Builders of low-voltage switchboards need a busbar support standoff insulator. This is a rigid post that carries a live flat bar clear of the earthed mounting plate and holds it there when a short circuit throws neighbouring bars sideways.

The bar is 40 x 4 mm copper and the plate is 2 mm steel. Each has one 9 mm hole per post for an M8 fixing, though some bars and plates are drilled 11 mm or slotted. Installers use a flat and a spring washer, 3.5 mm thick together. They must be able to hold the post against tightening with ordinary hand tools. A damaged post has to come out sideways with the bar left in place.

Posts travel in boxes of 200 that one person lifts, which limits their mass. They work indoors in closed cabinets, in some dust, for decades without attention.

| Need | Target or limit |
|---|---|
| Yearly volume | 200,000 |
| Plate to underside of bar | 40 ± 0.3 mm |
| Mass | 100 g at most |
| Tightening torque, each end | 15 N m |
| Pull along the post | 3,000 N |
| Sideways load at the bar face before breaking | 5,000 N |
| Short circuit | 20 kA (40 kA peak), bars 100 mm apart, a post every 300 mm |
| Working voltage | 600 V |
| Clearance / creepage, bar to plate | 8 mm / 14 mm at least |
| Impulse voltage, bar to plate | 5 kV |
| Temperature | -25 to +120 °C |
| Fire class | UL 94 V-0 |
| Factory cost | 1.50 euros at most |

---

**What the post has to resist**

Four loads matter.

- **Tightening.** 15 N m on an M8 screw gives a preload of about 15 / (0.2 × 0.008) = 9.4 kN.
- **Pull.** 3 kN along the axis. Added in full to the preload, the worst case is 12.4 kN.
- **Short circuit.** 2×10⁻⁷ × 40,000² / 0.1 × 0.3 = 960 N per post. It acts at the middle of the bar, 42 mm above the plate, so the moment is 40 N m.
- **Sideways breaking load.** 5,000 N at 40 mm is 200 N m, five times the short-circuit moment. This is the hard one.

The voltage is easier. With 40 mm between bar and plate, a plain outside surface gives ample clearance and creepage, so deep ribs are not needed. The voltage does forbid metal running from end to end.

**Choices that set the layout**

| Choice | Option that loses | Option taken |
|---|---|---|
| Fixing | Moulded-in studs: the bar must be lifted off before the post can leave | Blind threaded inserts, flush at both ends: remove two screws and slide the post out |
| Grip for tightening | Flats cut into the barrel: at mid height they are undercuts, and run out to an end they thin the wall round the insert | A collar with two spanner flats |
| Insulator | Glass-filled nylon: creeps under preload at 120 °C, and a section 35 mm thick sinks and holds voids. Porcelain: needs ground faces and cemented inserts, which works against the cost limit | Glass-filled polyester compound (BMC), cured hot |
| Insert anchor | Ring grooves in the hexagon | A buried round head |

**Holding 12 kN in a brittle compound**

The insert is a hexagon, 10.5 mm across flats and 12 mm long, ending in a head 18 mm across and 4 mm thick. The hexagon stops it turning and the head stops it pulling out.

Grooves lose on strength. An M8 thread in a 10.5 mm hexagon leaves 1.25 mm of brass at the flats. Grooves 0.5 mm deep over the thread leave a ring of about 21 mm², which breaks near 8.7 kN at 420 MPa. That is less than the preload.

The head's shoulder has 254 - 95 = 159 mm² of projected area. At 12.4 kN the compound sees 78 MPa, against a crushing strength of about 108 MPa. A 15 mm head would have 81 mm² and see 153 MPa, so it would fail.

The hexagon is a balance. Its wall over the thread is 45 mm² and breaks at about 19 kN; the shoulder crushes its seat at about 17.2 kN. A 12 mm hexagon would have a thicker wall but leave only 130 mm² of shoulder, which would crush at 14.0 kN and hold only 4.6 kN sideways.

If a screw seizes, the whole 15 N m reaches the hexagon. The loaded halves of its six faces then carry a mean of 15,000 / (6 × 12 × 2.7² / 2) = 57 MPa, with higher peaks near the corners.

**Sharing out 40 mm of height**

Through the bar and washers, an M8 x 16 screw reaches 16 - 4 - 3.5 = 8.5 mm into the insert. An M8 x 14 does the same through the plate. So each insert has:

- 11 mm of full thread
- 1.9 mm for the tap's lead
- 1.9 mm of hole beyond it
- a 1.2 mm floor

That makes 16 mm. Two inserts leave 8 mm of solid compound between their heads. The closed floors keep compound out of the threads and stop a long screw from bearing on the insulation.

**Barrel and collar**

The wall round the head has to be at least half its diameter, 9 mm. A general thermoset guide asks for 0.8 of it, but that takes a barrel 47 mm across and breaks the mass limit, so cracking there needs a test with heat cycles. A barrel 35 mm across at its ends, with 3° of draft, gives 9.1 mm at the head's shoulder. The rims are rounded at only 0.5 mm, which leaves a flat seat about 34 mm across to resist tipping.

The collar is 10 mm high and 40.5 mm across flats, for a 41 mm open spanner or an adjustable one. A 36 mm spanner is too small, as the barrel is 36.6 mm across where it meets the collar. Each flat is about 12 mm wide and runs into the round on tangents. The corners measure 42.3 mm, so they cannot pass through the jaws.

**Making 200,000 a year**

| Piece | Count | Material | Process | What it asks of the shape |
|---|---|---|---|---|
| Body | 1 | BMC | Compression moulded round both inserts | Draft both ways from one parting line, no undercuts, rounded inside corners |
| Insert | 2 | Brass C260 | Cold headed from wire; mouth faced and tapped in one chucking; tumbled | No undercuts, rounded corners, room for the tap to run out |

The mould parts at the collar's lower edge, the widest section. The collar has 1° of draft above it. That lower edge stays sharp, because flash is trimmed there. With nine cavities and a cycle estimated at 5.5 minutes, the year takes 200,000 / 9 × 5.5 / 60 = 2,040 press hours, about one press on one shift.

Heading forms the insert's wide head without cutting 18 mm bar down to a 10.5 mm hexagon. One insert serves both ends, so a single set of tools makes 400,000 a year.

Nothing is bought in for the post. The installer supplies the screws and washers.

**Order of assembly**

1. Screw an insert on each threaded pin of the hot mould, mouth against the steel. The plate-end insert goes on the plunger and the bar-end insert on the ejector pin.
2. Load a weighed charge, close and cure.
3. Unscrew the plunger pins, open the mould, raise the posts and spin them off the lower pins.
4. Trim the flash, then gauge the height and both threads.

**Does it meet the brief?**

| Target | Verdict |
|---|---|
| 200,000 a year | Met on the estimated cycle: about 2,040 press hours |
| 40 ± 0.3 mm | Nominal 40 mm; tolerance to be tested by gauging |
| 100 g | Not shown yet: 38.8 cm³ × 1.85 g/cm³ + 2 × 12.4 g = about 97 g, but the density is assumed, and the brass of the thread ridges adds about 1.6 g; the grade chosen may not pass 1.89 g/cm³ |
| 15 N m | To be tested: 57 MPa mean on the hexagon's faces |
| 3,000 N pull | To be tested: shoulder at 78 MPa of 108 with full preload added; brass wall at about 275 MPa of 420, above its annealed yield |
| 5,000 N sideways | To be tested: about 5,300 N by calculation, a thin margin that leaves out bending of the compound |
| 20 kA short circuit | Met by calculation: 40 N m against about 213 N m |
| 600 V, 8 mm / 14 mm | Met: 40 mm clearance, about 44 mm creepage |
| 5 kV impulse | To be tested: 0.63 kV/mm through 8 mm of compound |
| Out sideways, bar in place | Met: both ends are flush once the two screws are out |
| -25 to +120 °C, V-0 | To be tested on the chosen grade |
| Decades unattended, some dust | Creepage is three times the limit, which allows for dust; the grade's ageing and creep at 120 °C are still to be worked out and tested |
| 1.50 euros | Not costed; served by BMC, headed inserts and one insert for both ends. Material, press time and trimming must be priced before release |

**Weak spots**

- **Sideways strength.** As the post tips, the edge of its foot crushes. At the insert's limit of 17.2 kN the crushed patch is 159 mm², centred 12.4 mm from the axis, so the post holds 17.2 × 12.4 / 40 = 5.3 kN. Rims of 3.5 mm would bring the patch in to 9.2 mm and the strength down to 4.0 kN. A 10 mm hexagon with a 17 mm head would give way at 15.1 kN and hold only 4.8 kN. The margin is thin, and a 36 mm barrel would add 3 g and use up the mass limit. Breaking tests must confirm the strength and show that the sharp rims don't chip. The load also bends the ring of compound round the lower head: 5,000 × 28 / 4,400 mm³ = 32 MPa, before any notch effect. That must be checked against the chosen grade's tensile strength before the moulds are cut.
- **Thin brass.** Over an 11 mm hole the whole preload runs through the hexagon's wall at 9,400 / 45 = 210 MPa. Annealed C260 yields at about 75 to 150 MPa, so the wall relies on the hardening it gets in heading. The drawing must set a least hardness for the wall, to be checked on headed inserts.
- **Small metal seat.** Round a 9 mm hole only 32 mm² of brass meets the bar. The 9.4 kN preload would put about 290 MPa on it, so it can yield and bed in; the compound seat takes the rest and passes it to the head. The preload left after bedding in and creep has to be calculated, and its loss needs a test with heat cycles.
- **Screw length.** An M8 x 16 in the 2 mm plate reaches 10.5 mm. With 10 mm of full thread it could jam before it clamps, and a jammed screw feels tight on a loose post; the 11 mm of full thread lets it clamp, with 0.5 mm to spare. Without its washers it reaches 14 mm and still jams, so the instructions call for M8 x 14 there, with both washers.

design.py (build123d, millimetres) builds the pieces and their assembly, and ends with product, the parts list, where each made piece names the folder of its shop programs. Its other words: bodies: what moves as one, the first standing still; joins: how the copies of a body hold; order: each copy with the way it comes from, and how far; stands: false if it is held, hung or bolted down; mounted: what a wall, door or bench holds; part_of: the larger machine; yearly: how many are made in a year; spec: the ratings, loads, sizes and flows of such a product; tools: tool points with their payload.

FILE: design.py
"""Busbar standoff insulator, drum type: a polyester body moulded round two brass inserts."""
from math import atan2, degrees, radians, tan

from build123d import *


# Body: a barrel each side of a spanner collar
HEIGHT = 40
END_D = 35
BARREL_DRAFT = 3
RIM_R = 0.5  # keeps the foot broad against tipping
ROOT_R = 0.8  # usual inside radius of a thermoset
COLLAR_D = 40.5  # across the arcs, and across the flats
COLLAR_H = 10
COLLAR_DRAFT = 1
COLLAR_EDGE_R = 0.4
FLAT_W = 12.5
CORNER_R = 0.6
BARREL_H = (HEIGHT - COLLAR_H) / 2  # the mould parts at the collar's lower edge

# Insert: a hexagon with a round anchor head at its closed end; depths run from its mouth
INSERT_AF = 10.5
INSERT_CORNER_R = 0.5
INSERT_L = 16  # leaves 8 mm of insulation between the heads
INSERT_TURN = 12  # of the hexagon against the collar's flats
HEAD_D = 18  # its shoulder of 159 mm2 holds 17 kN in the compound
HEAD_H = 4
HEAD_EDGE_R = 0.8  # leaves no sharp notch in the compound
HEAD_ROOT_R = 0.2
THREAD_D = 8  # ISO 261 M8 x 1.25 - 6H, for the screws of busbar and mounting plate
PITCH = 1.25
MOUTH_D = 8.2
THREAD_L = 11  # of full thread, so that an M8 x 16 still clamps on the plate
BORE_D = 6.8
BORE_L = 14.8  # room for the tap's lead and 1.5 pitches beyond it
HEX_L = INSERT_L - HEAD_H

# Both mouths are flush: the screws clamp metal to metal, and over a wide hole the heads take the preload
UPPER_SEAT = Pos(Z=HEIGHT) * Rot(Z=INSERT_TURN)
LOWER_SEAT = Rot(Z=INSERT_TURN) * Rot(X=180)


def insert_outside():
    """The hexagon stops the insert turning, and the head stops it pulling out."""
    with BuildPart() as outside:
        with BuildSketch() as hexagon:
            RegularPolygon(INSERT_AF / 2, 6, major_radius=False)
            fillet(hexagon.vertices(), INSERT_CORNER_R)
        extrude(amount=-HEX_L)
        with BuildSketch(Plane.XY.offset(-HEX_L)):
            Circle(HEAD_D / 2)
        extrude(amount=-HEAD_H)
        fillet(outside.edges().filter_by(lambda e: e.is_closed), HEAD_EDGE_R)
        shoulder = outside.faces().filter_by(Plane.XY).sort_by(Axis.Z)[1]
        fillet(shoulder.inner_wires().edges(), HEAD_ROOT_R)
    return outside.part


def make_insert():
    with BuildPart() as insert:
        add(insert_outside())
        Hole(BORE_D / 2, BORE_L)
        CounterSinkHole(THREAD_D / 2, MOUTH_D / 2, THREAD_L, counter_sink_angle=90)
    return insert.part


def body_outside():
    """The drum, drafted both ways from the parting."""
    collar_r = COLLAR_D / 2
    corner = Vector(collar_r, FLAT_W / 2)
    blend = Vector(collar_r, 0).rotate(Axis.Z, 2 * degrees(atan2(FLAT_W, COLLAR_D)))
    root_r = END_D / 2 + BARREL_H * tan(radians(BARREL_DRAFT))
    with BuildPart() as body:
        # Collar: two arcs that run out on tangents to two spanner flats
        with BuildSketch(Plane.XY.offset(BARREL_H)) as collar:
            with BuildLine():
                Polyline((blend.X, -blend.Y), (corner.X, -corner.Y), corner, blend)
                mirror(about=Plane.YZ)
                arc = ThreePointArc(blend, (0, collar_r), (-blend.X, blend.Y))
                mirror(arc, about=Plane.XZ)
            make_face()
            columns = collar.vertices().group_by(Axis.X)
            fillet(columns[0] + columns[-1], CORNER_R)
        extrude(amount=COLLAR_H, dir=(0, 0, 1), taper=COLLAR_DRAFT)
        fillet(body.edges().group_by(Axis.Z)[-1], COLLAR_EDGE_R)
        # Barrels, blended into the collar and rounded at their rims
        with BuildSketch(Plane.XY.offset(BARREL_H + COLLAR_H)):
            Circle(root_r)
        barrel = extrude(amount=BARREL_H, taper=BARREL_DRAFT)
        mirror(barrel, about=Plane.XY.offset(HEIGHT / 2))
        rings = body.edges().filter_by(lambda e: e.is_closed).sort_by(Axis.Z)
        fillet(rings[1:3], ROOT_R)
        levels = body.edges().group_by(Axis.Z)
        fillet(levels[0] + levels[-1], RIM_R)
    return body.part


def make_body():
    with BuildPart() as body:
        add(body_outside())
        with Locations(UPPER_SEAT, LOWER_SEAT):
            add(insert_outside(), mode=Mode.SUBTRACT)
    return body.part


if __name__ == "__main__":
    body, insert = make_body(), make_insert()
    assembly = Compound(children=[
        Location() * body,  # Body-1
        UPPER_SEAT * insert,  # Insert-1
        LOWER_SEAT * insert,  # Insert-2
    ])

product = {
    "name": "Busbar standoff insulator, 40 mm, M8",
    "yearly": 200000,
    "pieces": {
        "Body": {"folder": "body", "material": "BMC", "finish": "#c41836 plastic"},
        "Insert": {"folder": "insert", "material": "brass C260", "finish": "brass",
                   "threads": [{"male": False, "d": THREAD_D, "pitch": PITCH, "from": [0, 0, 0], "to": [0, 0, -THREAD_L]}]},
    },
    "bodies": {"post": ["Body-1", "Insert-1", "Insert-2"]},
    "joins": [["Body-1", "Insert-1", "overmould"], ["Body-1", "Insert-2", "overmould"]],
    "order": [{"put": ["Insert-2"]},  # screwed on the pin of the mould's plunger
              {"put": ["Insert-1"], "from": [0, 0, 1], "travel": HEIGHT},  # screwed on the ejector pin
              {"put": ["Body-1"], "from": [0, 0, 1], "travel": HEIGHT}],  # pressed and cured round both in the mould
    "spec": {
        "size": [COLLAR_D, COLLAR_D, HEIGHT],
        "grams": 97,
        "volts": 600,
        "amps": 475,  # flows in the supported bar, not through the post
        "hz": 50,
        "ka": 20,
        "bil_kv": 5,
        "watts_lost": 0,
        "mates": [["Insert-1", "M8"], ["Insert-2", "M8"]],
        # The two screws and their spring washers are the installer's
        "swap": {"pull": [0, 0, 1], "grip": "Body-1", "release": "screws", "live": False, "tools": True},
        # Rated pull and bending; each insert also takes a tightening torque of 15 N m, 9.4 kN of preload
        "loads": [{"on": "Insert-1", "newtons": 3000, "way": [0, 0, 1], "at": [0, 0, HEIGHT]},
                  {"on": "Insert-1", "newtons": 5000, "way": [1, 0, 0], "at": [0, 0, HEIGHT]}],
    },
    "stands": False,  # bolted down in use; loose, it stands on either end
    "mounted": ["Insert-2"],  # the body's foot also bears on the plate
    "part_of": "low-voltage switchboard",
}
